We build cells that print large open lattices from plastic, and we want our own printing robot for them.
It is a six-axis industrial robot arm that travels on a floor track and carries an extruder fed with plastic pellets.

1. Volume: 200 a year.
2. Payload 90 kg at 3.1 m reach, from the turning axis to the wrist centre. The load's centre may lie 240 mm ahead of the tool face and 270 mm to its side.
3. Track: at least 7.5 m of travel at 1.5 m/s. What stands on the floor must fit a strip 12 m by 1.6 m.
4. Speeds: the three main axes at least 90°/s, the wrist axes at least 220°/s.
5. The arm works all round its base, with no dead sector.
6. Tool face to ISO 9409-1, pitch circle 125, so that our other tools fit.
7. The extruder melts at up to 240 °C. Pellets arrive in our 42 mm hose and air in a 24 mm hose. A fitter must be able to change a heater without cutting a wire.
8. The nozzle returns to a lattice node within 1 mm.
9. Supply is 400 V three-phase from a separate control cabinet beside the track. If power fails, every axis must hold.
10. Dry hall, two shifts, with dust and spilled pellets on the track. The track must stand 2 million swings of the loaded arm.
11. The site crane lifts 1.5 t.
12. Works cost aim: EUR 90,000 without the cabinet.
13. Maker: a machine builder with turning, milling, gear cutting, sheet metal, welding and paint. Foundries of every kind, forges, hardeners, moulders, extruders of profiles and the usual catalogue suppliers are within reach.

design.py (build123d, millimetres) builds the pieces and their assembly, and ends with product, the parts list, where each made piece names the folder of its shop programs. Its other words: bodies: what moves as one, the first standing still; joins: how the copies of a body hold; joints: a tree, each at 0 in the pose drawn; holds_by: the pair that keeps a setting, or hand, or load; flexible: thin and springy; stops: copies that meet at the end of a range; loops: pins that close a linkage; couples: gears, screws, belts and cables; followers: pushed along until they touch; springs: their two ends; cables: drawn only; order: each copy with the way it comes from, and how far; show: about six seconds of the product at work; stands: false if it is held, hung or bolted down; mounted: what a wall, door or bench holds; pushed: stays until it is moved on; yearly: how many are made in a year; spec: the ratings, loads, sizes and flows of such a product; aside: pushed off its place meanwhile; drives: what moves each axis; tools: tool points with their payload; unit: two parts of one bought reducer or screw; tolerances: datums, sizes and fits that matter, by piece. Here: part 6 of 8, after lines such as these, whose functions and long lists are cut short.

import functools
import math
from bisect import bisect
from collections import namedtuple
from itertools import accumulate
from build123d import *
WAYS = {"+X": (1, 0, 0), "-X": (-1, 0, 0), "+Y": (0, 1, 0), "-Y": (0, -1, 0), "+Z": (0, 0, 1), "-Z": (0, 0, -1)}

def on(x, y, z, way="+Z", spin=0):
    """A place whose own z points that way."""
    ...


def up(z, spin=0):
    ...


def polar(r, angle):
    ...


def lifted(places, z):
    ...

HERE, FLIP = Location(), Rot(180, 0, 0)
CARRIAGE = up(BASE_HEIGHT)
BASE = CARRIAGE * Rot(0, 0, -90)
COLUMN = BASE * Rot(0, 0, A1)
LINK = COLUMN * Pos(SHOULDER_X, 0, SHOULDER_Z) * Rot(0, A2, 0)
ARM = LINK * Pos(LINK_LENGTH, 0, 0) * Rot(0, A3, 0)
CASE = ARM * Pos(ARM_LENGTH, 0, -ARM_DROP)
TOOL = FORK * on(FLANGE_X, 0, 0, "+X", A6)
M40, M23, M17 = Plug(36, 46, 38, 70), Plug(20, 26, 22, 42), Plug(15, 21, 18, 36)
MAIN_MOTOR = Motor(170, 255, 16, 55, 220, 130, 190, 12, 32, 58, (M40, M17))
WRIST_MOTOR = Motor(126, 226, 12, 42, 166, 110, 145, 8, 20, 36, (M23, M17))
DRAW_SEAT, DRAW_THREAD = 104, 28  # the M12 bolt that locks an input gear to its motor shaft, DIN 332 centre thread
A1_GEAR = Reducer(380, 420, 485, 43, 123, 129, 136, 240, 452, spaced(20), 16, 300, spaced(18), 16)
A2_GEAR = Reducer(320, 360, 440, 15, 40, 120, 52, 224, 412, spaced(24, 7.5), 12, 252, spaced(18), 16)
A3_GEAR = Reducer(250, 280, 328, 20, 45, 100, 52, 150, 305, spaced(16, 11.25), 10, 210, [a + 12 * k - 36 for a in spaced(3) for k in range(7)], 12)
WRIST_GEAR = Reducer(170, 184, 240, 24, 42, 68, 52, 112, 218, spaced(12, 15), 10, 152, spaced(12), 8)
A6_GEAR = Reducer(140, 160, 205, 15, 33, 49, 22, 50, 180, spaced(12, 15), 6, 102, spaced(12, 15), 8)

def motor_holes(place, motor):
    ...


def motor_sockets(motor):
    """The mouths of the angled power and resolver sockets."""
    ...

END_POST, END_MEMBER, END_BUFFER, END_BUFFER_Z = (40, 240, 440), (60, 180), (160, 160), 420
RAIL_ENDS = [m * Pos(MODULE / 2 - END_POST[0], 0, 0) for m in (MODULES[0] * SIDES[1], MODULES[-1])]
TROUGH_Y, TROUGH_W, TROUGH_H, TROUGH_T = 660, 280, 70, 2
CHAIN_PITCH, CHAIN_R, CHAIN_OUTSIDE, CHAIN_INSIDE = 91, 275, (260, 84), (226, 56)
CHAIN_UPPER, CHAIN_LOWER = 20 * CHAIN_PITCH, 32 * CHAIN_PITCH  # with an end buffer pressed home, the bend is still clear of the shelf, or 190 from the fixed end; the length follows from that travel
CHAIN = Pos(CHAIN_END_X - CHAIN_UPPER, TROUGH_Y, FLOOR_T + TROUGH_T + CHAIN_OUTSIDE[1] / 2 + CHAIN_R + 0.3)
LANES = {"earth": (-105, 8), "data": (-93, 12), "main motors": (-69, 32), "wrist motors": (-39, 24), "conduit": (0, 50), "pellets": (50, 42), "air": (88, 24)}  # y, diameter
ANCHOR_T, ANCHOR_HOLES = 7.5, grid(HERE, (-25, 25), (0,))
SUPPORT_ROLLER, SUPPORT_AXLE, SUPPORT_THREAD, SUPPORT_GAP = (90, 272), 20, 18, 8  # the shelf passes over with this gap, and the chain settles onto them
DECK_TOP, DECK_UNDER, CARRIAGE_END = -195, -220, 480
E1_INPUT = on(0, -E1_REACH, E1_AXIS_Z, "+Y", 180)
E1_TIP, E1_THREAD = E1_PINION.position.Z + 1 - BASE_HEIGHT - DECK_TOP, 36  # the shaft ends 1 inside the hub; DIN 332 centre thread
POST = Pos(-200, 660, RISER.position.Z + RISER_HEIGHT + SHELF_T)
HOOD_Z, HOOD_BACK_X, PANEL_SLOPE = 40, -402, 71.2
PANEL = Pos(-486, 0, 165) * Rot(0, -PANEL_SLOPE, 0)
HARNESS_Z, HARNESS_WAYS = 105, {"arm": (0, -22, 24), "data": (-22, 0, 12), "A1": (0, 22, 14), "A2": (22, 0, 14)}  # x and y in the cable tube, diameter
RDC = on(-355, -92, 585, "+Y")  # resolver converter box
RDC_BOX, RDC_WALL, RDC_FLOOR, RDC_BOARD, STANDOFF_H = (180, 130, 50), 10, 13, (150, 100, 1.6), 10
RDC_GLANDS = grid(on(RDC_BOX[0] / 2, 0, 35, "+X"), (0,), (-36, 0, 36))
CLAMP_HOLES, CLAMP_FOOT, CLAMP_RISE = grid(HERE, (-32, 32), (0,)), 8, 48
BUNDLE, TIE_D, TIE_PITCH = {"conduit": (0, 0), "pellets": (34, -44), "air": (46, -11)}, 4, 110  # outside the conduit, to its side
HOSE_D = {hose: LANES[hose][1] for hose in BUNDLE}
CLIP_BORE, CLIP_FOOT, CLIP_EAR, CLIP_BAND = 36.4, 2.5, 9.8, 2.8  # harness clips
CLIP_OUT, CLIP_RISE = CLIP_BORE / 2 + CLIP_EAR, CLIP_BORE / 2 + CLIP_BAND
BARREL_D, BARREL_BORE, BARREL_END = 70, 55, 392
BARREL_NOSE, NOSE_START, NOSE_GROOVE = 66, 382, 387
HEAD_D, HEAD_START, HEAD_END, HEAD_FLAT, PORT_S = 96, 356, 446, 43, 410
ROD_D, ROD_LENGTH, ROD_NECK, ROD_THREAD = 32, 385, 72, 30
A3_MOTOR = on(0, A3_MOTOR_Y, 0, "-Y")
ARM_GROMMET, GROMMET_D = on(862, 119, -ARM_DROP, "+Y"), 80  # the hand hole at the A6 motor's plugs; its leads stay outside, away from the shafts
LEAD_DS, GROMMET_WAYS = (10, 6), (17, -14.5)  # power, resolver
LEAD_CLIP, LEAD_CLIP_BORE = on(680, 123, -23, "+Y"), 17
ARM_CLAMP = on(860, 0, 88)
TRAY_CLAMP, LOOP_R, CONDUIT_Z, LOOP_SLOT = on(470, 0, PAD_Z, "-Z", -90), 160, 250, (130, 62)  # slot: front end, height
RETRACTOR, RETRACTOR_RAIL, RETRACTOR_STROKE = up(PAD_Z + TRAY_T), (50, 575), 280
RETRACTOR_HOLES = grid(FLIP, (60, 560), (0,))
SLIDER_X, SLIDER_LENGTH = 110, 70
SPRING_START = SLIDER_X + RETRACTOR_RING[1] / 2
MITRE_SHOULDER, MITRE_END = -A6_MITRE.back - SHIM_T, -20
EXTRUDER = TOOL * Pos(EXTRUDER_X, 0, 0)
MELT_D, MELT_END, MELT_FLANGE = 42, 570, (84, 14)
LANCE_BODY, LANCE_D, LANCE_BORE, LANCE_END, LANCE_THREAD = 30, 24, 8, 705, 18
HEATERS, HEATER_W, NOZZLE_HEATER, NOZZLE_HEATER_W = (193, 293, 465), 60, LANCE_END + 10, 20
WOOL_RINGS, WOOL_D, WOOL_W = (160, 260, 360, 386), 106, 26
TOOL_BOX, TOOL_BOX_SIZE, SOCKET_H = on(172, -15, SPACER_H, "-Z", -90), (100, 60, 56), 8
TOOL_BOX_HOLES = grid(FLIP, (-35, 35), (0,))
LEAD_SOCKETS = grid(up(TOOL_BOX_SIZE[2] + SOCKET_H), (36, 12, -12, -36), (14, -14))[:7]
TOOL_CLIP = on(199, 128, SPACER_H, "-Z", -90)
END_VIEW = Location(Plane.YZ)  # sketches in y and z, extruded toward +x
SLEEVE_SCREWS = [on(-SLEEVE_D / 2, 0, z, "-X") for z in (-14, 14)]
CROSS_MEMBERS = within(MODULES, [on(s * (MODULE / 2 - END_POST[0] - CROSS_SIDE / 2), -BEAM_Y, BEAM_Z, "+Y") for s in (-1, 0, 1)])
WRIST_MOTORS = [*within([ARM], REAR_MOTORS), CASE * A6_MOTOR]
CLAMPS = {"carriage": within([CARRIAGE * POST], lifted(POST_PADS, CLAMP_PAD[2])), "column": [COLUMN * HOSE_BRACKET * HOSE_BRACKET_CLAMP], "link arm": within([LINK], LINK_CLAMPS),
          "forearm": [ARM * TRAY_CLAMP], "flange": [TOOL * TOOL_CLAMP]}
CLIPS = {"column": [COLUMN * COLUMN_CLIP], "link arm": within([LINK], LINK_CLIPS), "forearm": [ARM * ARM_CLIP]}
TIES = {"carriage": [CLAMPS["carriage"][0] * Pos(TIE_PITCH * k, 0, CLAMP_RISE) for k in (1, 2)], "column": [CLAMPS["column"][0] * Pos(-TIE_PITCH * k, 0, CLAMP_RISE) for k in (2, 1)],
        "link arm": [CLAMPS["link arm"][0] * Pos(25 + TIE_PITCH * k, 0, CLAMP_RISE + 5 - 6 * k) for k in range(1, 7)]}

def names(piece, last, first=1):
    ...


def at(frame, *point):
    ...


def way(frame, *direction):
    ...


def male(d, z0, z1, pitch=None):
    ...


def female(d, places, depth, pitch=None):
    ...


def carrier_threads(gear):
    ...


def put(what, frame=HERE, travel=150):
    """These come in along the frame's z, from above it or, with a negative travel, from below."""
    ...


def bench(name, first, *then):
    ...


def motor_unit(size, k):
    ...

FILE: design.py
def reducer_unit(axis, size=None, k=1):
    size = size or axis
    return [f"{axis} reducer case-1", f"{size} reducer carrier-{k}", *names(f"{size} reducer disc", 2 * k, 2 * k - 1), *names(f"{size} reducer crank", 3 * k, 3 * k - 2)]


def bearing(kind, k):
    return [f"{kind} outer-{k}", f"{kind} inner-{k}"]


def mount_motor(size, k, frame, *on_shaft):
    """What goes on its shaft is fitted on the bench."""
    plugs = [f"Main motor plug-{k}", f"Resolver plug-{k}"] if size == "Main" else [f"Motor plug-{k}", f"Resolver plug-{k + 4}"]
    screws = [*names("Long motor screw", 4), *names("Main motor screw", 8), *names("Long motor screw", 8, 5)] if size == "Main" else names("Wrist motor screw", 12)
    return [bench(f"{size} motor {k}", motor_unit(size, k), put(plugs, frame, 30), *[put([copy], frame, 240) for copy in on_shaft]),
            put([f"@{size} motor {k}"], frame, -320), put(screws[4 * k - 4:4 * k], frame, -300)]


def fit_sleeve(k, frame):
    """The motors plug into the odd sleeves on their keys, so these have one set screw."""
    return [bench(f"sleeve {k}", [f"Coupling sleeve-{k}"], put(names("Set screw", 3 * k // 2, (3 * k - 1) // 2), frame * SLEEVE_SCREWS[0], 20)), put([f"@sleeve {k}"], frame, -90)]


def bed_module(k):
    beams, collars = names("Bed beam", 2 * k + 2, 2 * k + 1), names("Foot collar", 4 * k + 4, 4 * k + 1)
    return [bench(f"bed {k + 1}", names("Sleeper", 2 * k + 2, 2 * k + 1), put(beams, travel=250), put(MEMBERS[3 * k:3 * k + 3], travel=250), put(collars[:2], ACROSS), put(collars[2:], ACROSS, -150)),
            put([f"@bed {k + 1}"], travel=350)]


def cable(d, finish, *legs):
    """Each leg is a body, a frame and the points in that frame."""
    points = [(body_name, Vector(at(frame, *point))) for body_name, frame, *rest in legs for point in rest]
    steps_along = [(b - a).normalized() for (_, a), (_, b) in zip(points, points[1:])]
    ways = [a + b for a, b in zip([steps_along[0], *steps_along], [*steps_along, steps_along[-1]])]
    return {"d": d, "finish": finish, "through": [[name, list(point), list(heading.normalized())] for (name, point), heading in zip(points, ways)]}


def chain_cable(lane, finish, *legs):
    """From the middle of the trough, where the cabinet's cables come in, through the energy chain and on."""
    y, d = LANES[lane]
    bend = [(x, y, z) for x, z in (polar(CHAIN_R, a) for a in range(270, 89, -30))]
    return cable(d, finish, ("rail", CHAIN, (CHAIN_LOWER + 900, y, (d - CHAIN_OUTSIDE[1]) / 2 - CHAIN_R)),
                 ("carriage", CHAIN, *((x, y, -CHAIN_R) for x in (CHAIN_LOWER + 30, CHAIN_LOWER - 40, 60)), *bend, *((x, y, CHAIN_R) for x in (60, CHAIN_UPPER - 30, CHAIN_UPPER, CHAIN_UPPER + 20))), *legs)


def tied(legs, out=0, side=0):
    """The way of a hose that is tied so far outside the conduit, and so far to its side. Each leg is a body, a frame, the direction that is outside there, and the conduit's points."""
    through = cable(0, "", *((name, frame, *points) for name, frame, _, *points in legs))["through"]
    outwards = [Vector(way(frame, *outward)) for _, frame, outward, *points in legs for _ in points]
    planes = [Plane(point, heading, Vector(heading).cross(outward).cross(Vector(heading))) for (_, point, heading), outward in zip(through, outwards)]
    return [(name, Location(plane), (0, side, out)) for (name, _, _), plane in zip(through, planes)]


def clamped(name, k=0):
    return name, CLAMPS[name][k], WAYS["+Z"], *((x, 0, CLAMP_RISE) for x in (-50, 0, 50))


def strapped(name):
    return [(name, place, WAYS["+Z"], (0, 0, 0)) for place in TIES[name]]


def ties(legs, strands, at_points, d=TIE_D, finish="black plastic", count=12):
    """Cable ties at those points of a way, drawn tight round its strands, each (outside, to the side, diameter); round in section"""
    loop = make_hull([Pos(side, out) * Edge.make_circle((size + d) / 2) for out, side, size in strands]).wire()
    points, stations = [tuple(loop @ (k / count)) for k in range(count + 1)], tied(legs)
    return [cable(d, finish, (stations[k][0], stations[k][1] * END_VIEW, *points)) for k in at_points]


def hose_ties(legs, bundle, at_points):
    return ties(legs, [(*offset, HOSE_D[hose]) for hose, offset in bundle.items()], at_points)


def between_holders(legs):
    """The numbers of a way's inner points that lie in no holder."""
    holders = [ARM * ARM_CLAMP, *sum(CLAMPS.values(), [])]
    frames = [frame for _, frame, _, *points in legs for _ in points]
    return [k for k in range(1, len(frames) - 1) if frames[k] not in holders]


def tool_lead(k, points, *end):
    """From its plug on the junction box, so many points along the bundle, to its end on the extruder."""
    plug = TOOL * TOOL_BOX * LEAD_SOCKETS[k] * up(M17.length)
    return cable(4, "#b9b4a8 fabric", ("flange", plug, (0, 0, 0), (1, 0, 8), (12, 6, 19)), *tied(LEAD_BUNDLE, *polar(4.2, 60 * k))[:points], ("flange", EXTRUDER, *end))


# Hose laid between the holders, and their greatest distance over the range: A1 2,500 and 1,110, A2 830 and 690, A3 1,190 and 870 (the other two hoses 1,450 and 1,220)
DRESS_PACK = [
    ("carriage", CLAMPS["carriage"][0], (1, 0, 1), (-313, 0, 103), (-180, 0, 50)), clamped("carriage"), *strapped("carriage"), clamped("carriage", 1),
    ("carriage", CARRIAGE * POST, (-2, 1, 2), (-65, 10, 890), (0, 35, 985), (155, 105, 1020)), ("carriage", CARRIAGE * POST, (0, 1, 0), (540, 235, 930), (740, 275, 790), (730, 255, 610)),
    ("column", COLUMN, (-1, 0, 2), (-890, -140, 530), (-625, -305, 510)), ("column", COLUMN, (0, 0, 1), (-450, -345, 470)), *strapped("column"), clamped("column"), ("column", COLUMN, (0, -1, 3), (155, -355, 440)),
    ("link arm", LINK, (1, -1, 0), (-205, -445, -15)), ("link arm", LINK, (0, -1, 0), (-110, -485, -65), (10, -485, -60), (130, -458, -32)), clamped("link arm"), *strapped("link arm"), clamped("link arm", 1),
    ("link arm", LINK, (0, -1, 0), (1231, -440, -35)), ("forearm", ARM, (-1, -2, 1), (115, -545, -25)), ("forearm", ARM, (0, -1, 1), (260, -600, 25)), ("forearm", ARM, (1, 0, 1), (400, -530, 65), (455, -380, 105))]
# From there the conduit goes alone through the hose box: 1,210 of it lie beyond the ring and the retractor gives 280 more, for a greatest distance of 1,190
LOOP_X, LOOP_END = TRAY_CLAMP.position.X - LOOP_R, SLIDER_X - 40
BOX_LOOP = [("forearm", CLAMPS["forearm"][0], *((x, 0, CLAMP_RISE) for x in (-180, -50, 0, 50, LOOP_R))),
            ("forearm", ARM * Pos(LOOP_X, LOOP_R), (*polar(LOOP_R, 45), 160), (*polar(LOOP_R, 90), 205)),
            ("retractor", ARM * Pos(LOOP_END, LOOP_R), *((*polar(LOOP_R, a), CONDUIT_Z) for a in range(90, 271, 30))),
            ("retractor", ARM, (SPRING_START, 0, CONDUIT_Z)), ("forearm", ARM, (RETRACTOR_RAIL[1], 0, CONDUIT_Z))]
OVER_WRIST = [("forearm", ARM, (1, 1, 0), (680, 0, CONDUIT_Z), (880, 5, 232), (1060, -10, 195), (1160, -55, 165), (1228, -135, 145)),
              ("forearm", ARM, (2, 0, -1), (1262, -240, 135), (1295, -335, 100), (1339, -379, 43)), ("flange", ARM, (2, -1, 0), (1388, -376, -23)),
              ("flange", CLAMPS["flange"][0], WAYS["+Z"], *((x, 0, CLAMP_RISE) for x in (50, 0, -20)))]
# Pellet hose and air line pass their own holder and lie in a loop across the forearm, 1,410 for 1,000. Over the wrist they hang from the taut conduit, which has less reserve and so takes any pull
WRIST_LOOP = [("forearm", ARM, (1, 0, 1), (570, -215, 140)), ("forearm", ARM, (0, 0, 1), (640, -95, 145), (725, -22, 140)), ("forearm", ARM * ARM_CLAMP, WAYS["+Z"], *((x, 0, CLAMP_RISE) for x in (-50, 0, 50))),
              ("forearm", CASE, (0, 0, 1), (-410, 28, 175), (-355, 110, 160)), ("forearm", CASE, (0, 1, 2), (-330, 240, 110), (-235, 320, 60), (-110, 290, 80), (-60, 165, 150)), ("forearm", CASE, (1, 0, 2), (-85, 20, 200))]
# The leads of heaters and rupture plug, sleeved in glass fibre, pass a clip and are strapped outside the wool collars
LEAD_R = WOOL_D / 2 + 6.5
LEAD_BUNDLE = [("flange", TOOL, WAYS["+X"], (196, 58, -62), (207, 80, -20), (214, 92, 18)),
               ("flange", TOOL * TOOL_CLIP, WAYS["+Y"], *((x, LEAD_CLIP_BORE / 2 + CLIP_EAR, LEAD_CLIP_BORE / 2 + CLIP_BAND) for x in (-14, 0, 14))),
               ("flange", EXTRUDER, WAYS["+X"], (-20, 175, 42), (-5, 175, 85), (0, 120, 118), (0, 72, 140), *((0, LEAD_R, z + WOOL_W / 2) for z in WOOL_RINGS), (0, LEAD_R, HEATERS[2]), (0, LEAD_R, MELT_END))]


def base_harness(name, socket):
    """From the connector panel through the cable entry and the base, and up the tube in A1."""
    x, y, _ = HARNESS_WAYS[name]
    return [("carriage", BASE * PANEL * socket, (0, max(-20, y - socket.position.Y), -14)),
            ("carriage", BASE, *((s, y, HARNESS_Z - x) for s in (HOOD_BACK_X - 20, HOOD_BACK_X - 2, -375, -250, x - 85)), (x, y, 190), (x, y, 300)), ("column", COLUMN, (x, y, 415))]


def arm_harness(side):
    """From clip to clip: round A2, up the hollow link arm and over to the forearm."""
    def clipped(name, k=0, end=25):
        return name, CLIPS[name][k], *((x, CLIP_OUT + side, CLIP_RISE) for x in (-25, 0, end))
    return [clipped("column"), ("column", COLUMN, (50 + side, -215, 495), (130 + side, -280 + side, 510)), ("link arm", LINK, (-150, -240, 50 + side)), clipped("link arm"),
            ("link arm", LINK, (200, -250, side), (700, -280, side), (1080, -265, side)), clipped("link arm", 1), ("link arm", LINK, (1336, -335, side - 70)),
            ("forearm", ARM, (250 + side, -280, 150), (320 + side, -160, 157)), clipped("forearm", end=15)]


def to_plug(body_name, frame, motor, k, *lead):
    return body_name, frame * motor_sockets(motor)[k] * up(motor.plugs[k].length), *lead, (0, 0, 38), (0, 0, 0)


def from_gland(k, x=0, y=0):
    return "column", COLUMN * RDC * RDC_GLANDS[k], (x, y, -18), (x, y, 10), (x, y, 45)


def forearm_leads(k, finish):
    """Power (0) or resolver (1) leads from the end of the harness to the four motors on the forearm."""
    d, x, clipped = LEAD_DS[k], 16 * k - 8, LEAD_CLIP_BORE / 2 + CLIP_EAR + 3 - 8 * k
    start = ("forearm", CLIPS["forearm"][0], (15, CLIP_OUT + HARNESS_SIDES[k], CLIP_RISE), (35, CLIP_OUT + HARNESS_SIDES[k] + 5, CLIP_RISE))
    over = ("forearm", ARM, (335 + x, 60, 150), (280, 150 + x, 120))
    return [cable(d, finish, start, over, to_plug("forearm", ARM * A3_MOTOR, MAIN_MOTOR, k, (60, 20, 100))),
            *[cable(d, finish, start, over, ("forearm", ARM, (0, 150 + x, 125 + 14 * m), (-150, 150 + x, 100 - 120 * m)), to_plug("forearm", WRIST_MOTORS[m], WRIST_MOTOR, k, (40, 0, 98))) for m in (0, 1)],
            cable(d, finish, start, ("forearm", ARM, (350 + x, 50, 150), (450 + x, 112, 70), (560, 132, x - 20)),
                  ("forearm", ARM * LEAD_CLIP, *((s, clipped, LEAD_CLIP_BORE / 2 + CLIP_BAND) for s in (-30, 0, 30))),
                  ("forearm", ARM * ARM_GROMMET, *((s, GROMMET_WAYS[k], z) for s, z in ((-75, 36), (-26, 40), (-3, 18), (0, 4), (0, -10), (0, -15)))),
                  ("forearm", WRIST_MOTORS[2] * motor_sockets(WRIST_MOTOR)[k] * up(WRIST_MOTOR.plugs[k].length), (0, 0, 5), (0, 0, 0)))]


HARNESS_SIDES = (-6, 12)  # the power and the resolver cable in a clip
CLAMP_SCREWS = [*names("Clamp screw", 4), *names("Clamp bolt", 2), *names("Clamp screw", 8, 5)]
MEMBERS = ["End member-1", *names("Cross member", len(CROSS_MEMBERS) - 2), "End member-2"]
ORANGE, LIME = "#e07a1c plastic", "#4f9a3c plastic"
GREEN, BLACK, GREY = "#12a035 paint", "#1b1b1d paint", "#3a3b3c paint"
ACROSS = on(0, 0, 0, "+Y")
ENERGY_CHAIN = "energy chain 56 x 226 inside, pitch 91, radius 275, 61 links, with end brackets and strain relief clamps"
SUPPORT_UNIT = "support roller 90 x 272, polyamide on two sealed ball bearings, 2 kN, 3 m/s, with axle 20 x 280 tapped M8"
RETRACTOR_UNIT = "conduit slide NW 48, stroke 280, with clamping slider and outlet ring"
E1_RANGE = [at(end)[0] + s * (END_BUFFER[1] + CARRIAGE_END) for end, s in zip(RAIL_ENDS, (1, -1))]

product = {
    "name": "Six-axis industrial robot on a floor rail, with pellet extruder",
    "yearly": 200,
    # Screws are grade 10.9, and 12.9 on the reducers. Set screws, draw bolts, buffer studs, the pinion's and the idler's bolt, piston, rod eye and cylinder head are locked with adhesive.
    # The ball bearings in the dry belt room are sealed and greased; the others run in the gear oil.
    "pieces": {
        "Floor plate": {"folder": "floor_plate", "material": "structural steel S355", "finish": GREY},
        "Sleeper": {"folder": "sleeper", "material": "structural steel S355", "finish": GREY},
        "Bed beam": {"folder": "bed_beam", "material": "structural steel S460", "finish": GREY},
        "Cross member": {"folder": "cross_member", "material": "structural steel S355", "finish": GREY},
        "End member": {"folder": "end_member", "material": "structural steel S355", "finish": GREY},
        "Foot collar": {"folder": "foot_collar", "material": "mild steel S235", "finish": GREY},
        "Foot shim": {"folder": "foot_shim", "material": "mild steel S235", "finish": "zinc steel"},
        "Jack screw": {"bought": "ISO4017 M16x40", "finish": "zinc steel"},
        "Foot bolt": {"bought": "ISO4017 M20x50", "finish": "zinc steel"},
        "Guide bar": {"folder": "guide_bar", "material": "steel C45", "finish": "steel"},
        "End bar": {"folder": "end_bar", "material": "steel C45", "finish": "steel"},
        "Bar pin": {"bought": "ISO2338 10x35"},
        "Rack pin": {"bought": "ISO2338 10x35"},
        "Notch pin": {"folder": "notch_pin", "material": "alloy steel 42CrMo4", "finish": "steel"},
        "Bar bolt": {"bought": "ISO4017 M12x40", "finish": "zinc steel"},
        "Rack": {"folder": "rack", "material": "steel C45", "finish": "steel"},
        "Rack bolt": {"bought": "ISO4017 M12x50", "finish": "zinc steel"},
        "End post": {"folder": "end_post", "material": "structural steel S355", "finish": GREY},
        "Post gusset": {"folder": "post_gusset", "material": "structural steel S355", "finish": GREY},
        "Post bolt": {"bought": "ISO4017 M24x90", "finish": "zinc steel"},
        "End buffer": {"bought": "cellular polyurethane buffer 160 x 160, 4.7 kJ at 125 kN, stud M16", "material": "TPU", "finish": "black rubber", "grams": 2100, "threads": [male(16, 0, -22)]},
        "Chain trough": {"folder": "chain_trough", "material": "steel DC01", "finish": GREY},
        "Trough screw": {"bought": "ISO4762 M8x12", "finish": "blackened steel"},
        "Energy chain": {"bought": ENERGY_CHAIN, "material": "PA6-GF30", "finish": "#2b2c2e plastic", "grams": 25000},
        "Chain anchor": {"bought": ENERGY_CHAIN, "material": "steel", "finish": "zinc steel", "grams": 440, "threads": female(8, lifted(ANCHOR_HOLES, ANCHOR_T), ANCHOR_T)},
        "Anchor screw": {"bought": "ISO4762 M8x12", "finish": "zinc steel"},
        "Chain stand": {"folder": "chain_stand", "material": "mild steel S235", "finish": GREY},
        "Stand bolt": {"bought": "ISO4017 M8x20", "finish": "zinc steel"},
        "Stand nut": {"bought": "ISO7040 M8", "finish": "zinc steel"},
        "Support axle": {"bought": SUPPORT_UNIT, "material": "steel", "finish": "zinc steel", "grams": 920, "threads": female(8, [side * up(TROUGH_W / 2) for side in (HERE, FLIP)], SUPPORT_THREAD)},
        "Support roller": {"bought": SUPPORT_UNIT, "material": "PA6", "finish": "black plastic", "grams": 950},
        "Support screw": {"bought": "ISO4762 M8x16", "finish": "zinc steel"},
        "Chain shelf": {"folder": "chain_shelf", "material": "structural steel S355", "finish": BLACK},
        "Chain screw": {"bought": "ISO4762 M8x20", "finish": "zinc steel"},
        "Carriage": {"folder": "carriage", "material": "ductile iron", "finish": GREEN},
        "Track roller": {"bought": "yoke track roller bearing NUTR 40, 40 x 80 x 32", "grams": 820, "material": "bearing steel 100Cr6", "finish": "steel"},
        "Roller pin": {"folder": "roller_pin", "material": "alloy steel 42CrMo4", "finish": "steel"},
        "Roller keeper": {"folder": "roller_keeper", "material": "structural steel S355", "finish": "zinc steel"},
        "Roller screw": {"bought": "ISO4762 M16x30", "finish": "blackened steel"},
        "Side roller": {"bought": "yoke track roller bearing NUTR 30, 30 x 62 x 28", "grams": 470, "material": "bearing steel 100Cr6", "finish": "steel"},
        "Side pin": {"folder": "side_pin", "material": "alloy steel 42CrMo4", "finish": "steel"},
        "Side washer": {"bought": "large washer ISO 7093, 13 x 37 x 3", "material": "steel", "finish": "zinc steel", "grams": 22},
        "Side bolt": {"bought": "ISO4017 M12x20", "finish": "zinc steel"},
        "Rail gearbox": {"bought": "bevel planetary gearbox 12:1, 500 N m", "material": "aluminium", "finish": BLACK, "grams": 24000, "threads": female(MAIN_MOTOR.screw, motor_holes(E1_INPUT, MAIN_MOTOR), 22)},
        "Rail gearbox input": {"bought": "bevel planetary gearbox 12:1, 500 N m", "material": "steel", "finish": "steel", "grams": 2100},
        "Rail gearbox output": {"bought": "bevel planetary gearbox 12:1, 500 N m", "material": "steel", "finish": "steel", "grams": 5700, "threads": female(16, [up(E1_TIP) * FLIP], E1_THREAD)},
        "Rack pinion": {"folder": "rack_pinion", "material": "case-hardening steel 16MnCr5", "finish": "steel"},
        "Pinion cap": {"folder": "pinion_cap", "material": "structural steel S355", "finish": "blackened steel"},
        "Pinion bolt": {"bought": "ISO4017 M16x40", "finish": "blackened steel"},
        "Felt axle": {"bought": "lubricating pinion of felt, module 3, 24 teeth, on its axle with stud M8 and grease inlet", "material": "steel", "finish": "zinc steel", "grams": 125, "threads": [male(8, 0, 12)]},
        "Felt wheel": {"bought": "lubricating pinion of felt, module 3, 24 teeth, on its axle with stud M8 and grease inlet", "material": "wool felt", "finish": "#b9b4a8 felt", "grams": 50},
        "Lubricator": {"bought": "automatic single-point lubricator 125 ml, gas-driven, 12 months, with adapter M10 x 1", "material": "PA6", "finish": "black plastic", "grams": 190, "threads": [male(10, 0, -7, 1)]},
        "Grease elbow": {"bought": "push-in swivel elbow M10 x 1 for a 6 mm tube", "material": "brass", "finish": "nickel", "grams": 25, "threads": [male(10, 0, 7, 1)]},
        "Grease nipple": {"bought": "grease nipple DIN 71412 C, 90 degrees, M6 x 1 taper", "material": "steel", "finish": "zinc steel", "grams": 9, "threads": [male(6, 0, -5)]},
        "Wiper": {"folder": "wiper", "material": "rubber NBR", "finish": "black rubber"},
        "Scraper": {"folder": "scraper", "material": "mild steel S235", "finish": "zinc steel"},
        "Scraper screw": {"bought": "ISO4762 M6x16", "finish": "zinc steel"},
        "Gearbox screw": {"bought": "ISO4762 M12x40", "finish": "blackened steel"},
        "Tow plate": {"folder": "tow_plate", "material": "structural steel S355", "finish": BLACK},
        "Tow bolt": {"bought": "ISO4017 M12x25", "finish": "zinc steel"},
        "Tow riser": {"folder": "tow_riser", "material": "structural steel S355", "finish": BLACK},
        "Hose post": {"folder": "hose_post", "material": "structural steel S355", "finish": "light grey paint"},
        "Clamp pad": {"folder": "clamp_pad", "material": "structural steel S355", "finish": "light grey paint"},
        "Post cap": {"bought": "ribbed plug for square tube 40 x 4", "material": "LDPE", "finish": "black plastic", "grams": 9},
        "Base": {"folder": "base", "material": "ductile iron", "finish": BLACK},
        "Base washer": {"bought": "washer ISO 7089, 25 x 44 x 4", "material": "steel", "finish": "zinc steel", "grams": 32},
        "Base bolt": {"bought": "ISO4017 M24x60", "finish": "zinc steel"},
        "Base pin": {"bought": "ISO2338 20x45"},
        "Base diamond pin": {"bought": "diamond locating pin 20 x 45, hardened and ground, shank m6", "material": "steel", "finish": "steel", "grams": 88},
        "Cable tube": {"folder": "cable_tube", "material": "structural steel S355", "finish": "zinc steel"},
        "Tube foot seal": {"bought": "ORING 106x2", "material": "rubber FKM", "finish": "black rubber"},
        "A1 carrier seal": {"bought": "ORING 240x2", "material": "rubber FKM", "finish": "black rubber"},
        "Trailing ring": {"folder": "trailing_ring", "material": "structural steel S355", "finish": BLACK},
        "Trailing stop": {"folder": "trailing_stop", "material": "structural steel S355", "finish": BLACK},
        "Small buffer": {"bought": "polyurethane stop buffer 30 x 10, stud M8", "material": "TPU", "finish": "black plastic", "grams": 20, "threads": [male(8, 0, -11)]},
        "A1 buffer": {"bought": "polyurethane stop buffer 75 x 70, 95 Shore A, 4 kJ at 200 kN for one emergency stop, stud M12", "material": "TPU", "finish": "white plastic", "grams": 420, "threads": [male(12, 0, -16)]},
        "Connector hood": {"folder": "connector_hood", "material": "mild steel S235", "finish": BLACK},
        "Connector panel": {"folder": "connector_panel", "material": "mild steel S235", "finish": BLACK},
        "Panel frame": {"folder": "panel_frame", "material": "mild steel S235", "finish": BLACK},
        "Panel gasket": {"folder": "panel_gasket", "material": "rubber NBR", "finish": "black rubber"},
        "Panel screw": {"bought": "ISO4762 M5x10", "finish": "zinc steel"},
        "Hood back": {"folder": "hood_back", "material": "mild steel S235", "finish": BLACK},
        "Hood floor": {"folder": "hood_floor", "material": "mild steel S235", "finish": BLACK},
        "Cable entry": {"bought": "split cable entry plate 92 x 92, IP65, with gasket and four strain relief inserts", "material": "PA6-GF30", "finish": "black plastic", "grams": 120},
        "Entry screw": {"bought": "ISO4762 M4x16", "finish": "zinc steel"},
        "Main motor socket": {"bought": "heavy-duty connector socket size 24B, keyed, twelve contacts 1000 V 70 A", "material": "aluminium", "finish": "grey paint", "grams": 450},
        "Blanking screw": {"bought": "socket screw M6 x 6 with captive sealing washer", "material": "steel", "finish": "zinc steel", "grams": 5.5, "threads": [male(6, 0, -4.5)]},
        "Hood screw": {"bought": "ISO4762 M8x16", "finish": "zinc steel"},
        "Motor socket": {"bought": "heavy-duty connector socket size 24B, keyed, 690 V 40 A", "material": "aluminium", "finish": "grey paint", "grams": 380},
        "Data socket": {"bought": "heavy-duty connector socket size 6B, keyed, 50 V 5 A", "material": "aluminium", "finish": "grey paint", "grams": 140},
        "Socket screw": {"bought": "ISO4762 M4x8", "finish": "zinc steel"},
        "Earth lug": {"bought": "ring terminal M8, 16 mm2", "material": "copper", "finish": "tin", "grams": 3.5},
        "Earth screw": {"bought": "ISO4762 M8x16", "finish": "zinc steel"},
        "Lock nut": {"bought": "ISO7040 M8", "finish": "zinc steel"},
        "A1 reducer case": {"bought": "hollow cycloidal reducer 67:1, 4900 N m, with main bearings and lip seal", "finish": GREEN, "grams": 45000, "material": "steel"},
        "A1 reducer carrier": {"bought": "hollow cycloidal reducer 67:1, 4900 N m, with main bearings and lip seal", "finish": "blackened steel", "grams": 48000, "threads": carrier_threads(A1_GEAR), "material": "steel"},
        "A1 reducer disc": {"bought": "hollow cycloidal reducer 67:1, 4900 N m, with main bearings and lip seal", "finish": "steel", "grams": 13000, "material": "steel"},
        "A1 reducer crank": {"bought": "hollow cycloidal reducer 67:1, 4900 N m, with main bearings and lip seal", "finish": "steel", "grams": 2000, "material": "steel"},
        "A1 centre gear": {"bought": "hollow cycloidal reducer 67:1, 4900 N m, with main bearings and lip seal", "grams": 12500, "material": "steel", "finish": "steel"},
        "Column": {"folder": "column", "material": "ductile iron", "finish": GREEN},

        "A1 case screw": {"bought": "ISO4762 M16x100", "finish": GREEN},
        "Stop nose": {"folder": "stop_nose", "material": "alloy steel 42CrMo4", "finish": GREEN},
        "Nose screw": {"bought": "ISO4762 M16x120", "finish": GREEN},
        "Gauge ear": {"folder": "gauge_ear", "material": "structural steel S355", "finish": GREEN},
        "A1 carrier screw": {"bought": "ISO4762 M16x60", "finish": "blackened steel"},
        "Tube seal": {"bought": "rotary shaft seal 110 x 130 x 12", "grams": 60, "material": "rubber FKM", "finish": "black rubber"},
        "A1 case seal": {"bought": "ORING 420x2", "material": "rubber FKM", "finish": "black rubber"},
        "A2 carrier seal": {"bought": "ORING 224x2", "material": "rubber FKM", "finish": "black rubber"},
        "Main motor seal": {"bought": "ORING 130x2", "material": "rubber FKM", "finish": "black rubber"},
        "A1 pinion": {"folder": "a1_pinion", "material": "case-hardening steel 16MnCr5", "finish": "steel"},
        "Main motor": {"bought": "AC servo motor 400 V 5.5 kW at 3000 rpm, 24 N m at standstill, 65 peak, 4600 rpm at most, with 24 V holding brake of 40 N m, resolver and shaft seal", "material": "aluminium", "finish": BLACK, "grams": 7000},
        "Main stator": {"bought": "AC servo motor 400 V 5.5 kW at 3000 rpm, 24 N m at standstill, 65 peak, 4600 rpm at most, with 24 V holding brake of 40 N m, resolver and shaft seal", "material": "electrical steel and copper", "finish": "copper", "grams": 7500},
        "Main brake": {"bought": "AC servo motor 400 V 5.5 kW at 3000 rpm, 24 N m at standstill, 65 peak, 4600 rpm at most, with 24 V holding brake of 40 N m, resolver and shaft seal", "material": "steel", "finish": "zinc steel", "grams": 3500},
        "Main resolver": {"bought": "AC servo motor 400 V 5.5 kW at 3000 rpm, 24 N m at standstill, 65 peak, 4600 rpm at most, with 24 V holding brake of 40 N m, resolver and shaft seal", "material": "steel", "finish": "steel", "grams": 250},
        "Main rotor": {"bought": "AC servo motor 400 V 5.5 kW at 3000 rpm, 24 N m at standstill, 65 peak, 4600 rpm at most, with 24 V holding brake of 40 N m, resolver and shaft seal", "material": "steel", "finish": "steel", "grams": 5200,
                       "threads": female(12, [up(MAIN_MOTOR.reach)], DRAW_THREAD)},
        "Wrist motor": {"bought": "AC servo motor 400 V 2.4 kW at 4500 rpm, 8 N m at standstill, 18 peak, 6000 rpm at most, with 24 V holding brake of 5 N m, resolver and shaft seal", "material": "aluminium", "finish": BLACK, "grams": 3300},
        "Wrist stator": {"bought": "AC servo motor 400 V 2.4 kW at 4500 rpm, 8 N m at standstill, 18 peak, 6000 rpm at most, with 24 V holding brake of 5 N m, resolver and shaft seal", "material": "electrical steel and copper", "finish": "copper", "grams": 3200},
        "Wrist brake": {"bought": "AC servo motor 400 V 2.4 kW at 4500 rpm, 8 N m at standstill, 18 peak, 6000 rpm at most, with 24 V holding brake of 5 N m, resolver and shaft seal", "material": "steel", "finish": "zinc steel", "grams": 1500},
        "Wrist resolver": {"bought": "AC servo motor 400 V 2.4 kW at 4500 rpm, 8 N m at standstill, 18 peak, 6000 rpm at most, with 24 V holding brake of 5 N m, resolver and shaft seal", "material": "steel", "finish": "steel", "grams": 200},
        "Wrist rotor": {"bought": "AC servo motor 400 V 2.4 kW at 4500 rpm, 8 N m at standstill, 18 peak, 6000 rpm at most, with 24 V holding brake of 5 N m, resolver and shaft seal", "material": "steel", "finish": "steel", "grams": 2200},
        "Main motor screw": {"bought": "ISO4762 M12x30", "finish": "blackened steel"},
        "Long motor screw": {"bought": "ISO4762 M12x35", "finish": "blackened steel"},
        "Wrist motor screw": {"bought": "ISO4762 M8x25", "finish": "blackened steel"},
        "Motor plug": {"bought": "keyed round plug M23, 630 V 30 A", "material": "zinc", "finish": "nickel", "grams": 110},
        "Main motor plug": {"bought": "keyed round plug M40, 630 V 70 A", "material": "zinc", "finish": "nickel", "grams": 380},
        "Resolver plug": {"bought": "keyed round signal plug M17, 12 pins, 60 V 3 A", "material": "zinc", "finish": "nickel", "grams": 55},
        "Draw bolt seal": {"bought": "bonded seal M12, 12.7 x 18 x 1.5, nitrile, 400 bar", "material": "steel", "finish": "zinc steel", "grams": 1.2},
        "Draw bolt": {"bought": "ISO4762 M12x70", "finish": "blackened steel"},
        "Converter box": {"folder": "converter_box", "material": "aluminium 6061-T6", "finish": BLACK},
        "Box screw seal": {"bought": "bonded seal M6, 6.7 x 11 x 1, nitrile, 400 bar", "material": "steel", "finish": "zinc steel", "grams": 0.3},
        "Box screw": {"bought": "ISO4762 M6x25", "finish": "blackened steel"},
        "Standoff": {"bought": "hexagon standoff M3 x 10, male and female", "material": "brass", "finish": "nickel", "grams": 2, "threads": [male(3, 0, -6), *female(3, [up(STANDOFF_H)], 7)]},
        "Converter board": {"folder": "converter_board", "material": "FR4", "finish": "green"},
        "Board screw": {"bought": "ISO4762 M3x6", "finish": "zinc steel"},
        "Lid gasket": {"folder": "lid_gasket", "material": "rubber NBR", "finish": "black rubber"},
        "Converter lid": {"folder": "converter_lid", "material": "aluminium 5052-H32", "finish": BLACK},
        "Lid screw": {"bought": "ISO4762 M4x12", "finish": "zinc steel"},
        "Cable gland": {"bought": "cable gland M20 x 1.5, with an insert for one or two cables", "material": "brass", "finish": "nickel", "grams": 35, "threads": [male(20, 0, -8, 1.5)]},
        "Hose bracket": {"folder": "hose_bracket", "material": "mild steel S235", "finish": BLACK},
        "Bracket screw": {"bought": "ISO4762 M8x14", "finish": "zinc steel"},
        "A2 reducer case": {"bought": "cycloidal reducer 267:1, 5500 N m, with main bearings and lip seal", "finish": GREEN, "grams": 30000, "material": "steel"},
        "A2 reducer carrier": {"bought": "cycloidal reducer 267:1, 5500 N m, with main bearings and lip seal", "finish": "blackened steel", "grams": 35000, "threads": carrier_threads(A2_GEAR), "material": "steel"},
        "A2 reducer disc": {"bought": "cycloidal reducer 267:1, 5500 N m, with main bearings and lip seal", "finish": "steel", "grams": 10500, "material": "steel"},
        "A2 reducer crank": {"bought": "cycloidal reducer 267:1, 5500 N m, with main bearings and lip seal", "finish": "steel", "grams": 1900, "material": "steel"},
        "A2 input gear": {"bought": "cycloidal reducer 267:1, 5500 N m, with main bearings and lip seal", "grams": 1570, "material": "steel", "finish": "steel"},
        "A2 reducer cap": {"bought": "cycloidal reducer 267:1, 5500 N m, with main bearings and lip seal", "grams": 1250, "material": "steel", "finish": "steel"},
        "A2 case seal": {"bought": "ORING 360x2", "material": "rubber FKM", "finish": "black rubber"},
        "A2 carrier screw": {"bought": "ISO4762 M16x60", "finish": "blackened steel"},
        "Pivot pin": {"folder": "pivot_pin", "material": "alloy steel 42CrMo4", "finish": "steel"},
        "Pivot cap": {"folder": "pivot_cap", "material": "structural steel S355", "finish": BLACK},
        "Pivot screw": {"bought": "ISO4762 M10x20", "finish": "zinc steel"},
        "Cylinder eye": {"folder": "cylinder_eye", "material": "structural steel S355", "finish": BLACK},
        "Eye bush": {"bought": "graphite-plugged bronze bush 50 x 60 x 76", "material": "phosphor bronze", "finish": "bronze", "grams": 580},
        "Cylinder barrel": {"folder": "cylinder_barrel", "material": "structural steel S355", "finish": BLACK, "threads": [male(BARREL_D, NOSE_START - 1, HEAD_START, 2)]},
        "Cylinder head": {"folder": "cylinder_head", "material": "structural steel S355", "finish": BLACK, "threads": female(BARREL_D, [on(0, 0, HEAD_START, "-Z")], 22, 2)},
        "Barrel seal": {"bought": "ORING 62x2", "material": "rubber FKM", "finish": "black rubber"},
        "Rod seal": {"bought": "hydraulic rod seal 32 x 42 x 7, 400 bar", "material": "TPU", "finish": "blue plastic", "grams": 5},
        "Rod wiper": {"bought": "press-in rod wiper 32 x 42 x 5/7", "material": "TPU", "finish": "blue plastic", "grams": 4},
        "Guide bush": {"folder": "guide_bush", "material": "phosphor bronze", "finish": "bronze"},
        "Flask elbow": {"folder": "flask_elbow", "material": "structural steel S355", "finish": BLACK},
        "Flask seal": {"bought": "bonded seal M20, 20.7 x 28 x 1.5, nitrile, 400 bar", "material": "steel", "finish": "zinc steel", "grams": 2.4},
        "Gauge seal": {"bought": "bonded seal M16, 16.7 x 24 x 1.5, nitrile, 400 bar", "material": "steel", "finish": "zinc steel", "grams": 2.0},
        "Accumulator": {"bought": "hydraulic diaphragm accumulator 0.95 l, 350 bar, nitrogen, with gas valve and rupture disc, port M20 x 1.5", "material": "steel", "finish": BLACK, "grams": 4300, "threads": [male(20, 0, -14, 1.5)]},
        "Pressure gauge": {"bought": "pressure gauge 63, 0 to 400 bar, back entry M16 x 1.5", "material": "stainless steel 304", "finish": "stainless steel", "grams": 210, "threads": [male(16, 0, -12, 1.5)]},
        "Bellows clip": {"bought": "worm-drive hose clip DIN 3017, 60 to 80", "material": "stainless steel 304", "finish": "stainless steel", "grams": 23},
        "Fill coupling": {"bought": "hydraulic test coupling M10 x 1 taper, 630 bar, with check valve and cap", "material": "steel", "finish": "zinc steel", "grams": 60, "threads": [male(10, 0, -8, 1)]},
        "Bellows": {"bought": "rod bellows 70 / 32 x 84, with clip", "material": "rubber NBR", "finish": "black rubber", "grams": 90},
        "Piston rod": {"folder": "piston_rod", "material": "alloy steel 42CrMo4", "finish": "chrome", "threads": [male(24, 4, ROD_THREAD, 2), male(24, -ROD_LENGTH - 4, -ROD_LENGTH - ROD_THREAD, 2)]},
        "Piston bore seal": {"bought": "bonded seal M24, 24.7 x 32 x 2, nitrile, 400 bar", "material": "steel", "finish": "zinc steel", "grams": 3.7},
        "Piston": {"folder": "piston", "material": "phosphor bronze", "finish": "bronze", "threads": female(24, [up(ROD_THREAD)], ROD_THREAD, 2)},
        "Piston seal": {"bought": "hydraulic piston seal 55 x 47 x 6", "material": "TPU", "finish": "blue plastic", "grams": 5},
        "Rod eye": {"bought": "hydraulic rod end 40, maintenance-free, female M24 x 2", "material": "steel", "finish": BLACK, "grams": 1550, "threads": female(24, [on(0, 0, -ROD_NECK, "-Z")], ROD_THREAD + 2, 2)},
        "Link arm": {"folder": "link_arm", "material": "ductile iron", "finish": GREEN},
        "A2 case screw": {"bought": "ISO4762 M12x40", "finish": GREEN},
        "Rod pin": {"folder": "rod_pin", "material": "alloy steel 42CrMo4", "finish": "steel"},
        "Rod keeper": {"folder": "rod_keeper", "material": "structural steel S355", "finish": "blackened steel"},
        "Keeper screw": {"bought": "ISO4762 M8x16", "finish": "zinc steel"},
        "Axis buffer": {"bought": "polyurethane stop buffer 50 x 32, 95 Shore A, 0.8 kJ at 90 kN for one emergency stop, stud M8", "material": "TPU", "finish": "white plastic", "grams": 90, "threads": [male(8, 0, -11)]},
        "A3 reducer case": {"bought": "cycloidal reducer 252:1, 3700 N m, with main bearings and lip seal", "finish": GREEN, "grams": 14500, "material": "steel"},
        "A3 reducer carrier": {"bought": "cycloidal reducer 252:1, 3700 N m, with main bearings and lip seal", "finish": "blackened steel", "grams": 17500, "threads": carrier_threads(A3_GEAR), "material": "steel"},
        "A3 reducer disc": {"bought": "cycloidal reducer 252:1, 3700 N m, with main bearings and lip seal", "finish": "steel", "grams": 5200, "material": "steel"},
        "A3 reducer crank": {"bought": "cycloidal reducer 252:1, 3700 N m, with main bearings and lip seal", "finish": "steel", "grams": 900, "material": "steel"},
        "A3 input gear": {"bought": "cycloidal reducer 252:1, 3700 N m, with main bearings and lip seal", "grams": 1820, "material": "steel", "finish": "steel"},
        "A3 carrier seal": {"bought": "ORING 150x2", "material": "rubber FKM", "finish": "black rubber"},
        "A3 carrier screw": {"bought": "ISO4762 M12x55", "finish": GREEN},
        "Forearm": {"folder": "forearm", "material": "aluminium A356", "finish": GREEN},
        "A3 case screw": {"bought": "ISO4762 M10x45", "finish": GREEN},
        "A3 seal": {"bought": "rotary shaft seal 50 x 72 x 8", "grams": 25, "material": "rubber FKM", "finish": "black rubber"},
        "A3 case seal": {"bought": "ORING 280x2", "material": "rubber FKM", "finish": "black rubber"},
        "Grommet": {"bought": "split rubber grommet for an 80 mm hole, gripping cables of 10 and 6", "material": "rubber NBR", "finish": "black rubber", "grams": 85},
        "Hose tray": {"folder": "hose_tray", "material": "aluminium 5052-H32", "finish": GREY},
        "Tray screw": {"bought": "ISO4762 M10x20", "finish": "blackened steel"},
        "Retractor": {"bought": RETRACTOR_UNIT, "material": "aluminium", "finish": "aluminium", "grams": 880, "threads": female(8, RETRACTOR_HOLES, 16)},
        "Retractor slider": {"bought": RETRACTOR_UNIT, "material": "PA6", "finish": "black plastic", "grams": 140},
        "Return spring": {"folder": "return_spring", "material": "spring steel", "finish": "steel"},
        "Retractor screw": {"bought": "ISO4762 M8x16", "finish": "zinc steel"},
        "Twin clamp": {"bought": "twin hose holder 42 and 24, with steel-sleeved foot", "material": "PA6", "finish": "black plastic", "grams": 100},
        "Hose cover": {"folder": "hose_cover", "material": "aluminium 5052-H32", "finish": GREY},
        "Front hose cover": {"folder": "front_hose_cover", "material": "aluminium 5052-H32", "finish": GREY},
        "Clinch nut": {"bought": "CLINCH M6", "finish": "zinc steel"},
        "Cover screw": {"bought": "ISO4762 M6x10", "finish": "zinc steel"},
        "Motor plate": {"folder": "motor_plate", "material": "aluminium 6061-T6", "finish": GREEN},
        "Wrist case": {"folder": "wrist_case", "material": "aluminium 6061-T6", "finish": GREEN},
        "Plate seal": {"bought": "O-ring of 2 mm cord, 630 round, laid in a shaped groove", "grams": 3.7, "material": "rubber FKM", "finish": "black rubber"},
        "Plate pin": {"bought": "ISO2338 6x16"},
        "Plate diamond pin": {"bought": "diamond locating pin 6 x 16, hardened and ground, shank m6", "material": "steel", "finish": "steel", "grams": 3},
        "Wrist motor seal": {"bought": "ORING 110x2", "material": "rubber FKM", "finish": "black rubber"},
        "Wrist case seal": {"bought": "ORING 184x2", "material": "rubber FKM", "finish": "black rubber"},
        "Wrist carrier seal": {"bought": "ORING 112x2", "material": "rubber FKM", "finish": "black rubber"},
        "Plate screw": {"bought": "ISO4762 M8x30", "finish": "blackened steel"},
        "Shaft seal": {"bought": "rotary shaft seal 20 x 35 x 7", "grams": 7, "material": "rubber FKM", "finish": "black rubber"},
        "A4 reducer case": {"bought": "hollow cycloidal reducer 33:1, 800 N m, with main bearings and lip seal", "finish": BLACK, "grams": 4600, "material": "steel"},
        "A5 reducer case": {"bought": "hollow cycloidal reducer 33:1, 800 N m, with main bearings and lip seal", "finish": GREEN, "grams": 4600, "material": "steel"},
        "Wrist reducer carrier": {"bought": "hollow cycloidal reducer 33:1, 800 N m, with main bearings and lip seal", "finish": "blackened steel", "grams": 5000, "threads": carrier_threads(WRIST_GEAR), "material": "steel"},
        "Wrist reducer disc": {"bought": "hollow cycloidal reducer 33:1, 800 N m, with main bearings and lip seal", "finish": "steel", "grams": 1450, "material": "steel"},
        "Wrist reducer crank": {"bought": "hollow cycloidal reducer 33:1, 800 N m, with main bearings and lip seal", "finish": "steel", "grams": 130, "material": "steel"},
        "A4 input sleeve": {"bought": "hollow cycloidal reducer 33:1, 800 N m, with main bearings and lip seal", "grams": 1100, "material": "steel", "finish": "steel"},
        "A5 input shaft": {"bought": "hollow cycloidal reducer 33:1, 800 N m, with main bearings and lip seal", "grams": 1300, "material": "steel", "finish": "steel"},
        "A5 reducer cap": {"bought": "hollow cycloidal reducer 33:1, 800 N m, with main bearings and lip seal", "grams": 330, "material": "steel", "finish": "steel"},
        "A4 case screw": {"bought": "ISO4762 M10x35", "finish": "blackened steel"},
        "Wrist screw": {"bought": "ISO4762 M10x200", "finish": "blackened steel"},
        "Connecting shaft": {"bought": "carbon-fibre tube 30 x 26, 140 GPa, cut to 1004", "material": "carbon fibre and epoxy", "finish": "black plastic", "grams": 275},
        "Shaft end": {"folder": "shaft_end", "material": "steel C45", "finish": "blackened steel"},
        "Coupling sleeve": {"folder": "coupling_sleeve", "material": "steel C45", "finish": "blackened steel"},
        "Set screw": {"bought": "ISO4026 M6x6"},
        "A4 pinion": {"folder": "a4_pinion", "material": "case-hardening steel 16MnCr5", "finish": "steel"},
        "A5 pinion": {"folder": "a5_pinion", "material": "case-hardening steel 16MnCr5", "finish": "steel"},
        "A4 wheel": {"folder": "a4_wheel", "material": "case-hardening steel 16MnCr5", "finish": "steel"},
        "A5 wheel": {"folder": "a5_wheel", "material": "case-hardening steel 16MnCr5", "finish": "steel"},
        "A5 tube": {"folder": "a5_tube", "material": "case-hardening steel 16MnCr5", "finish": "steel"},
        "Tube mitre": {"bought": "zerol mitre gear, module 3, 24 teeth, case-hardened, teeth ground to DIN 6, bore 35", "material": "case-hardening steel 16MnCr5", "finish": "steel", "grams": 420},
        "A5 mitre": {"bought": "zerol mitre gear, module 3, 24 teeth, case-hardened, teeth ground to DIN 6, bore 20", "material": "case-hardening steel 16MnCr5", "finish": "steel", "grams": 290},
        "A6 shaft": {"folder": "a6_shaft", "material": "case-hardening steel 16MnCr5", "finish": "steel"},
        "A6 mitre": {"bought": "zerol mitre gear, module 3, 16 teeth, case-hardened, teeth ground to DIN 6 in matched pairs for 25 m/s, bore 14", "material": "case-hardening steel 16MnCr5", "finish": "steel", "grams": 120},
        "Mitre screw": {"bought": "socket screw M5 x 12, 10.9, with captive washer 20 x 1.5 and locking patch", "material": "steel", "finish": "blackened steel", "grams": 7, "threads": [male(5, 0, -10.5)]},
        "Mitre key": {"bought": "parallel key DIN6885 A 5 x 5 x 12, steel C45", "grams": 2, "material": "steel C45", "finish": "steel"},
        "Small shim": {"bought": "shim ring 14 x 19, 0.3 to 0.7 as needed", "grams": 0.5, "material": "steel", "finish": "steel"},
        "Mitre shim": {"bought": "shim ring DIN 988 20 x 28, 0.3 to 0.7 as needed", "grams": 1.2, "material": "steel", "finish": "steel"},
        "Tube shim": {"bought": "shim ring DIN 988 35 x 45, 0.3 to 0.7 as needed", "grams": 2.5, "material": "steel", "finish": "steel"},
        "Cross shaft": {"folder": "cross_shaft", "material": "case-hardening steel 16MnCr5", "finish": "steel"},
        "Belt pulley": {"folder": "belt_pulley", "material": "steel C45", "finish": "blackened steel"},
        "Belt flange": {"folder": "belt_flange", "material": "steel DC01", "finish": "zinc steel"},
        "Idler eccentric": {"folder": "idler_eccentric", "material": "steel C45", "finish": "blackened steel"},
        "Idler bearing": {"bought": "BEARING 6903"},
        "Idler pulley": {"folder": "idler_pulley", "material": "steel C45", "finish": "blackened steel"},
        "Idler bolt": {"bought": "ISO4017 M6x30", "finish": "zinc steel"},
        "Shaft circlip": {"bought": "shaft circlip DIN 471 20 x 1.2, groove 19 x 1.3", "grams": 1.3, "material": "spring steel", "finish": "blackened spring steel", "flexible": True},
        "Tube circlip": {"bought": "shaft circlip DIN 471 35 x 1.5, groove 33 x 1.6", "grams": 4, "material": "spring steel", "finish": "blackened spring steel", "flexible": True},
        "Belt": {"bought": "toothed belt HTD 385-5M-15, oil-proof polyurethane with steel cords", "material": "polyurethane", "finish": "#c9a227 plastic", "grams": 24},
        "Shaft key": {"bought": "parallel key DIN6885 A 6 x 6 x 14, steel C45", "grams": 4, "material": "steel C45", "finish": "steel"},
        "Tube key": {"bought": "parallel key DIN6885 A 6 x 6 x 14, steel C45", "grams": 4, "material": "steel C45", "finish": "steel"},
        "Bearing outer": {"bought": "BEARING 6004"},
        "Bearing inner": {"bought": "BEARING 6004"},
        "Small bearing outer": {"bought": "BEARING 6001"},
        "Small bearing inner": {"bought": "BEARING 6001"},
        "Wave spring": {"bought": "bearing preload wave spring 22.5 x 27.5, 3 free and 1.5 fitted, 60 N", "material": "spring steel", "finish": "blackened spring steel", "grams": 1},
        "Thrust bearing": {"bought": "needle thrust cage AXK2035, 20 x 35 x 2", "grams": 6, "material": "bearing steel 100Cr6", "finish": "steel"},
        "Thrust washer": {"bought": "hardened and ground raceway washer LS2035, 20 x 35 x 2.75", "grams": 14, "material": "bearing steel 100Cr6", "finish": "steel"},
        "Fork circlip": {"bought": "bore circlip DIN 472 42 x 1.75, groove 44.5 x 1.85", "grams": 5, "material": "spring steel", "finish": "blackened spring steel", "flexible": True},
        "Neck circlip": {"bought": "bore circlip DIN 472 62 x 2, groove 65 x 2.15", "grams": 11, "material": "spring steel", "finish": "blackened spring steel", "flexible": True},
        "Tube bearing outer": {"bought": "ball bearing 6007, 35 x 62 x 14", "grams": 100, "material": "bearing steel 100Cr6", "finish": "steel"},
        "Tube bearing inner": {"bought": "ball bearing 6007, 35 x 62 x 14", "grams": 55, "material": "bearing steel 100Cr6", "finish": "steel"},
        "Needle bearing": {"bought": "needle bearing HK2012, 20 x 26 x 12", "grams": 14, "material": "bearing steel 100Cr6", "finish": "steel"},
        "Sleeve bearing": {"bought": "needle bearing cage 35 x 40 x 13", "grams": 22, "material": "bearing steel 100Cr6", "finish": "steel"},
        "Wrist neck": {"folder": "wrist_neck", "material": "aluminium A356", "finish": GREEN},
        "Neck screw": {"bought": "socket screw M8 x 40, 12.9, with captive hardened washer 18 x 3", "material": "steel", "grams": 26, "threads": [male(8, -9, -37)], "finish": "blackened steel"},
        "Head screw": {"bought": "socket screw M8 x 40, 12.9, with captive hardened washer 18 x 3", "material": "steel", "grams": 26, "threads": [male(8, -9, -37)], "finish": GREEN},
        "Wrist fork": {"folder": "wrist_fork", "material": "aluminium A356", "finish": GREEN},
        "Round cover": {"folder": "round_cover", "material": "aluminium A356", "finish": GREEN},
        "Round cover screw": {"bought": "socket screw M10 x 60, 12.9, with captive hardened washer 24 x 4", "material": "steel", "grams": 58, "threads": [male(10, -24, -56)], "finish": "blackened steel"},
        "Oval gasket": {"folder": "oval_gasket", "material": "rubber NBR", "finish": "black rubber"},
        "Oval cover": {"folder": "oval_cover", "material": "aluminium A356", "finish": GREEN},
        "Oval cover screw": {"bought": "ISO4762 M6x25", "finish": "blackened steel"},
        "A6 reducer case": {"bought": "cycloidal reducer 121:1, 410 N m, with main bearings and lip seal", "finish": "blackened steel", "grams": 3800, "material": "steel"},
        "A6 reducer carrier": {"bought": "cycloidal reducer 121:1, 410 N m, with main bearings and lip seal", "finish": "blackened steel", "grams": 2900, "threads": carrier_threads(A6_GEAR), "material": "steel"},
        "A6 reducer disc": {"bought": "cycloidal reducer 121:1, 410 N m, with main bearings and lip seal", "finish": "steel", "grams": 750, "material": "steel"},
        "A6 reducer crank": {"bought": "cycloidal reducer 121:1, 410 N m, with main bearings and lip seal", "finish": "steel", "grams": 80, "material": "steel"},
        "A6 input shaft": {"bought": "cycloidal reducer 121:1, 410 N m, with main bearings and lip seal", "grams": 220, "material": "steel", "finish": "steel", "threads": female(5, [up(MITRE_END)], 12)},
        "A6 case seal": {"bought": "ORING 160x2", "material": "rubber FKM", "finish": "black rubber"},
        "A6 case screw": {"bought": "ISO4762 M6x30", "finish": "blackened steel"},
        "Tool flange": {"folder": "tool_flange", "material": "alloy steel 42CrMo4", "finish": "blackened steel"},
        "A6 carrier seal": {"bought": "ORING 50x2", "material": "rubber FKM", "finish": "black rubber"},
        "Flange cap": {"bought": "rubber-covered end cap 50 x 4", "grams": 12, "material": "rubber FKM", "finish": "black rubber"},
        "Flange screw": {"bought": "ISO4762 M8x25", "finish": "blackened steel"},
        "Flange pin": {"bought": "diamond locating pin 10 x 20, hardened and ground, shank m6", "material": "steel", "finish": "steel", "grams": 10},
        "Tool spacer": {"folder": "tool_spacer", "material": "aluminium 6061-T6", "finish": GREY},
        "Tool plate": {"folder": "tool_plate", "material": "aluminium 6061-T6", "finish": "aluminium"},
        "Tool screw": {"bought": "ISO4762 M10x70", "finish": "blackened steel"},
        "Feed block": {"folder": "feed_block", "material": "aluminium 6061-T6", "finish": "aluminium"},
        "Feed pipe": {"folder": "feed_pipe", "material": "aluminium 6061-T4", "finish": "#34404f paint"},
        "Pellet receiver": {"bought": "pellet receiver 1 l for a venturi loader, with pleated exhaust filter for 80 m3/h and clamp outlet 32", "material": "stainless steel 304", "finish": "stainless steel", "grams": 1400},
        "Receiver filter": {"bought": "pellet receiver 1 l for a venturi loader, with pleated exhaust filter for 80 m3/h and clamp outlet 32", "material": "polyester felt", "finish": "#d8d4bc felt", "grams": 40},
        "Melt barrel": {"folder": "melt_barrel", "material": "alloy steel 42CrMo4", "finish": "steel", "threads": female(LANCE_D, [up(MELT_END)], LANCE_THREAD + 3, 1.5)},
        "Barrel flange": {"folder": "barrel_flange", "material": "structural steel S355", "finish": "steel"},
        "Barrel screw": {"bought": "ISO4762 M8x40", "finish": "blackened steel"},
        "Nozzle lance": {"folder": "nozzle_lance", "material": "alloy steel 42CrMo4", "finish": "blackened steel", "threads": [male(LANCE_D, MELT_END - LANCE_THREAD, MELT_END - 3, 1.5), male(LANCE_D, LANCE_END + 3, LANCE_END + LANCE_THREAD, 1.5)]},
        "Nozzle": {"folder": "nozzle", "material": "alloy steel 42CrMo4", "finish": "blackened steel", "threads": female(LANCE_D, [on(0, 0, LANCE_END, "-Z")], LANCE_THREAD + 3, 1.5)},
        "Extruder drive": {"bought": "servo gearmotor 400 V 750 W, planetary 20:1, 45 N m, with clamping hub and 10 kN thrust bearing", "material": "aluminium", "finish": "aluminium", "grams": 3600},
        "Extruder drive output": {"bought": "servo gearmotor 400 V 750 W, planetary 20:1, 45 N m, with clamping hub and 10 kN thrust bearing", "grams": 1200, "material": "steel", "finish": "steel"},
        "Drive screw": {"bought": "ISO4762 M5x16", "finish": "blackened steel"},
        "Auger": {"bought": "nitrided three-zone extruder screw 20 x 27 D, compression 2.5, square drive 12", "grams": 900, "material": "steel", "finish": "steel"},
        "Band heater": {"bought": "band heater 42 x 60, 230 V 400 W, with its own clamp strap, thermocouple and thermal fuse", "material": "stainless steel 304", "finish": "blackened steel", "grams": 160},
        "Nozzle heater": {"bought": "band heater 40 x 20, 230 V 125 W, with its own clamp strap, thermocouple and thermal fuse", "material": "stainless steel 304", "finish": "blackened steel", "grams": 55},
        "Lance heater": {"bought": "band heater 30 x 110, 230 V 300 W, with its own clamp strap, thermocouple and thermal fuse", "material": "stainless steel 304", "finish": "blackened steel", "grams": 210},
        "Tool earth screw": {"bought": "ISO4762 M8x12", "finish": "zinc steel"},
        "Foil jacket": {"bought": "foil-faced glass wool pipe shell 50 x 80 x 74", "material": "glass wool felt", "finish": "chrome", "grams": 35},
        "Wool ring": {"bought": "glass wool collar 42 x 106 x 26", "material": "glass wool felt", "finish": "#c9bb58 felt", "grams": 25},
        "Rupture plug": {"bought": "extruder rupture plug M10 x 1 taper, 250 bar at 240 C, with swivel hood and break wire", "material": "stainless steel 304", "finish": "stainless steel", "grams": 55, "threads": [male(10, 0, -10, 1)]},
        "Inlet clip": {"bought": "worm-drive hose clip DIN 3017, 32 to 50", "material": "stainless steel 304", "finish": "stainless steel", "grams": 17},
        "Tool junction box": {"bought": "potted junction box 100 x 60 x 56, IP65, 250 V 10 A, earthed, with one M40 and seven coded M17 sockets", "material": "PBT-GF30", "finish": "black plastic", "grams": 520, "threads": female(5, TOOL_BOX_HOLES, 10)},
        "Junction box screw": {"bought": "ISO4762 M5x20", "finish": "blackened steel"},
        "Trunk plug": {"bought": "keyed round hybrid plug M40, 26 pins, 250 V 16 A", "material": "zinc", "finish": "nickel", "grams": 380},
        "Lead plug": {"bought": "keyed round plug M17, 7 pins, 250 V 5 A", "material": "zinc", "finish": "nickel", "grams": 55},
        "Air valve": {"bought": "proportional air valve 24 V 4 W, G1/8, with reducing hose tail and clamping sleeve for a hose of 24 outside", "material": "aluminium", "finish": "light grey paint", "grams": 480},
        "Valve screw": {"bought": "ISO4762 M8x20", "finish": "blackened steel"},
        "Hose clamp": {"bought": "conduit holder for 50 outside, with steel-sleeved foot", "material": "PA6", "finish": "black plastic", "grams": 95},
        "Clamp bolt": {"bought": "ISO4762 M8x25", "finish": "zinc steel"},
        "Clamp screw": {"bought": "ISO4762 M8x20", "finish": "zinc steel"},
        "Harness clip": {"bought": "rubber-lined steel cable clip 36, band 15 wide, for M6", "material": "steel", "finish": "black rubber", "grams": 24},
        "Lead clip": {"bought": "rubber-lined steel cable clip 16, band 15 wide, for M6", "material": "steel", "finish": "black rubber", "grams": 14},
        "Clip screw": {"bought": "ISO4762 M6x12", "finish": "blackened steel"},
        "Oil plug": {"bought": "magnetic screw plug M16 x 1.5 with captive FKM seal, 400 bar", "material": "steel", "finish": "zinc steel", "grams": 24, "threads": [male(16, 0, -11, 1.5)]},
        "Taper plug": {"bought": "headless plug M16 x 1.5 x 10 with taper thread, coated with sealant", "material": "steel", "finish": "zinc steel", "grams": 12.5, "threads": [male(16, 0, -10, 1.5)]},
        "Gauge bridge": {"folder": "gauge_bridge", "material": "mild steel S235", "finish": GREEN},
        "Bridge screw": {"bought": "ISO4762 M6x20", "finish": "blackened steel"},
        "Gauge cartridge": {"bought": "mastering gauge cartridge M8, with sprung feeler of 5 stroke and cap", "material": "steel", "finish": "zinc steel", "grams": 35, "threads": [male(8, 0, -10)]},
    },
    # Track rollers, idler, belt, needle cages and the reducers' discs and cranks move on their own; each is listed with the body that carries it
    # The energy chain is pinned to its anchors in the trough and unrolls, its bend at half the carriage's speed and never as far as the first stand; it is listed whole with the carriage that tows it
    "bodies": {
        "rail": [*names("Floor plate", 6), *names("Sleeper", 10), *names("Bed beam", 10), *names("Cross member", 13), *names("End member", 2),
            *names("Foot collar", 20), *names("Foot bolt", 20), *names("Guide bar", 8), *names("Bar bolt", 160), *names("Rack", 5), *names("Rack bolt", 40),
            *names("End post", 2), *names("Post bolt", 8), *names("End buffer", 2), *names("Chain trough", 5), *names("Trough screw", 20), *names("Post gusset", 4),
            *names("Foot shim", 20), *names("Jack screw", 20), *names("End bar", 4), *names("Bar pin", 12), "Rack pin-1", "Notch pin-1", *names("Chain anchor", 2),
            *names("Anchor screw", 4), *names("Chain stand", 2), *names("Stand bolt", 4), *names("Stand nut", 4), *names("Support axle", 2), *names("Support screw", 4)],
        **{f"support roller {k}": [f"Support roller-{k}"] for k in (1, 2)},
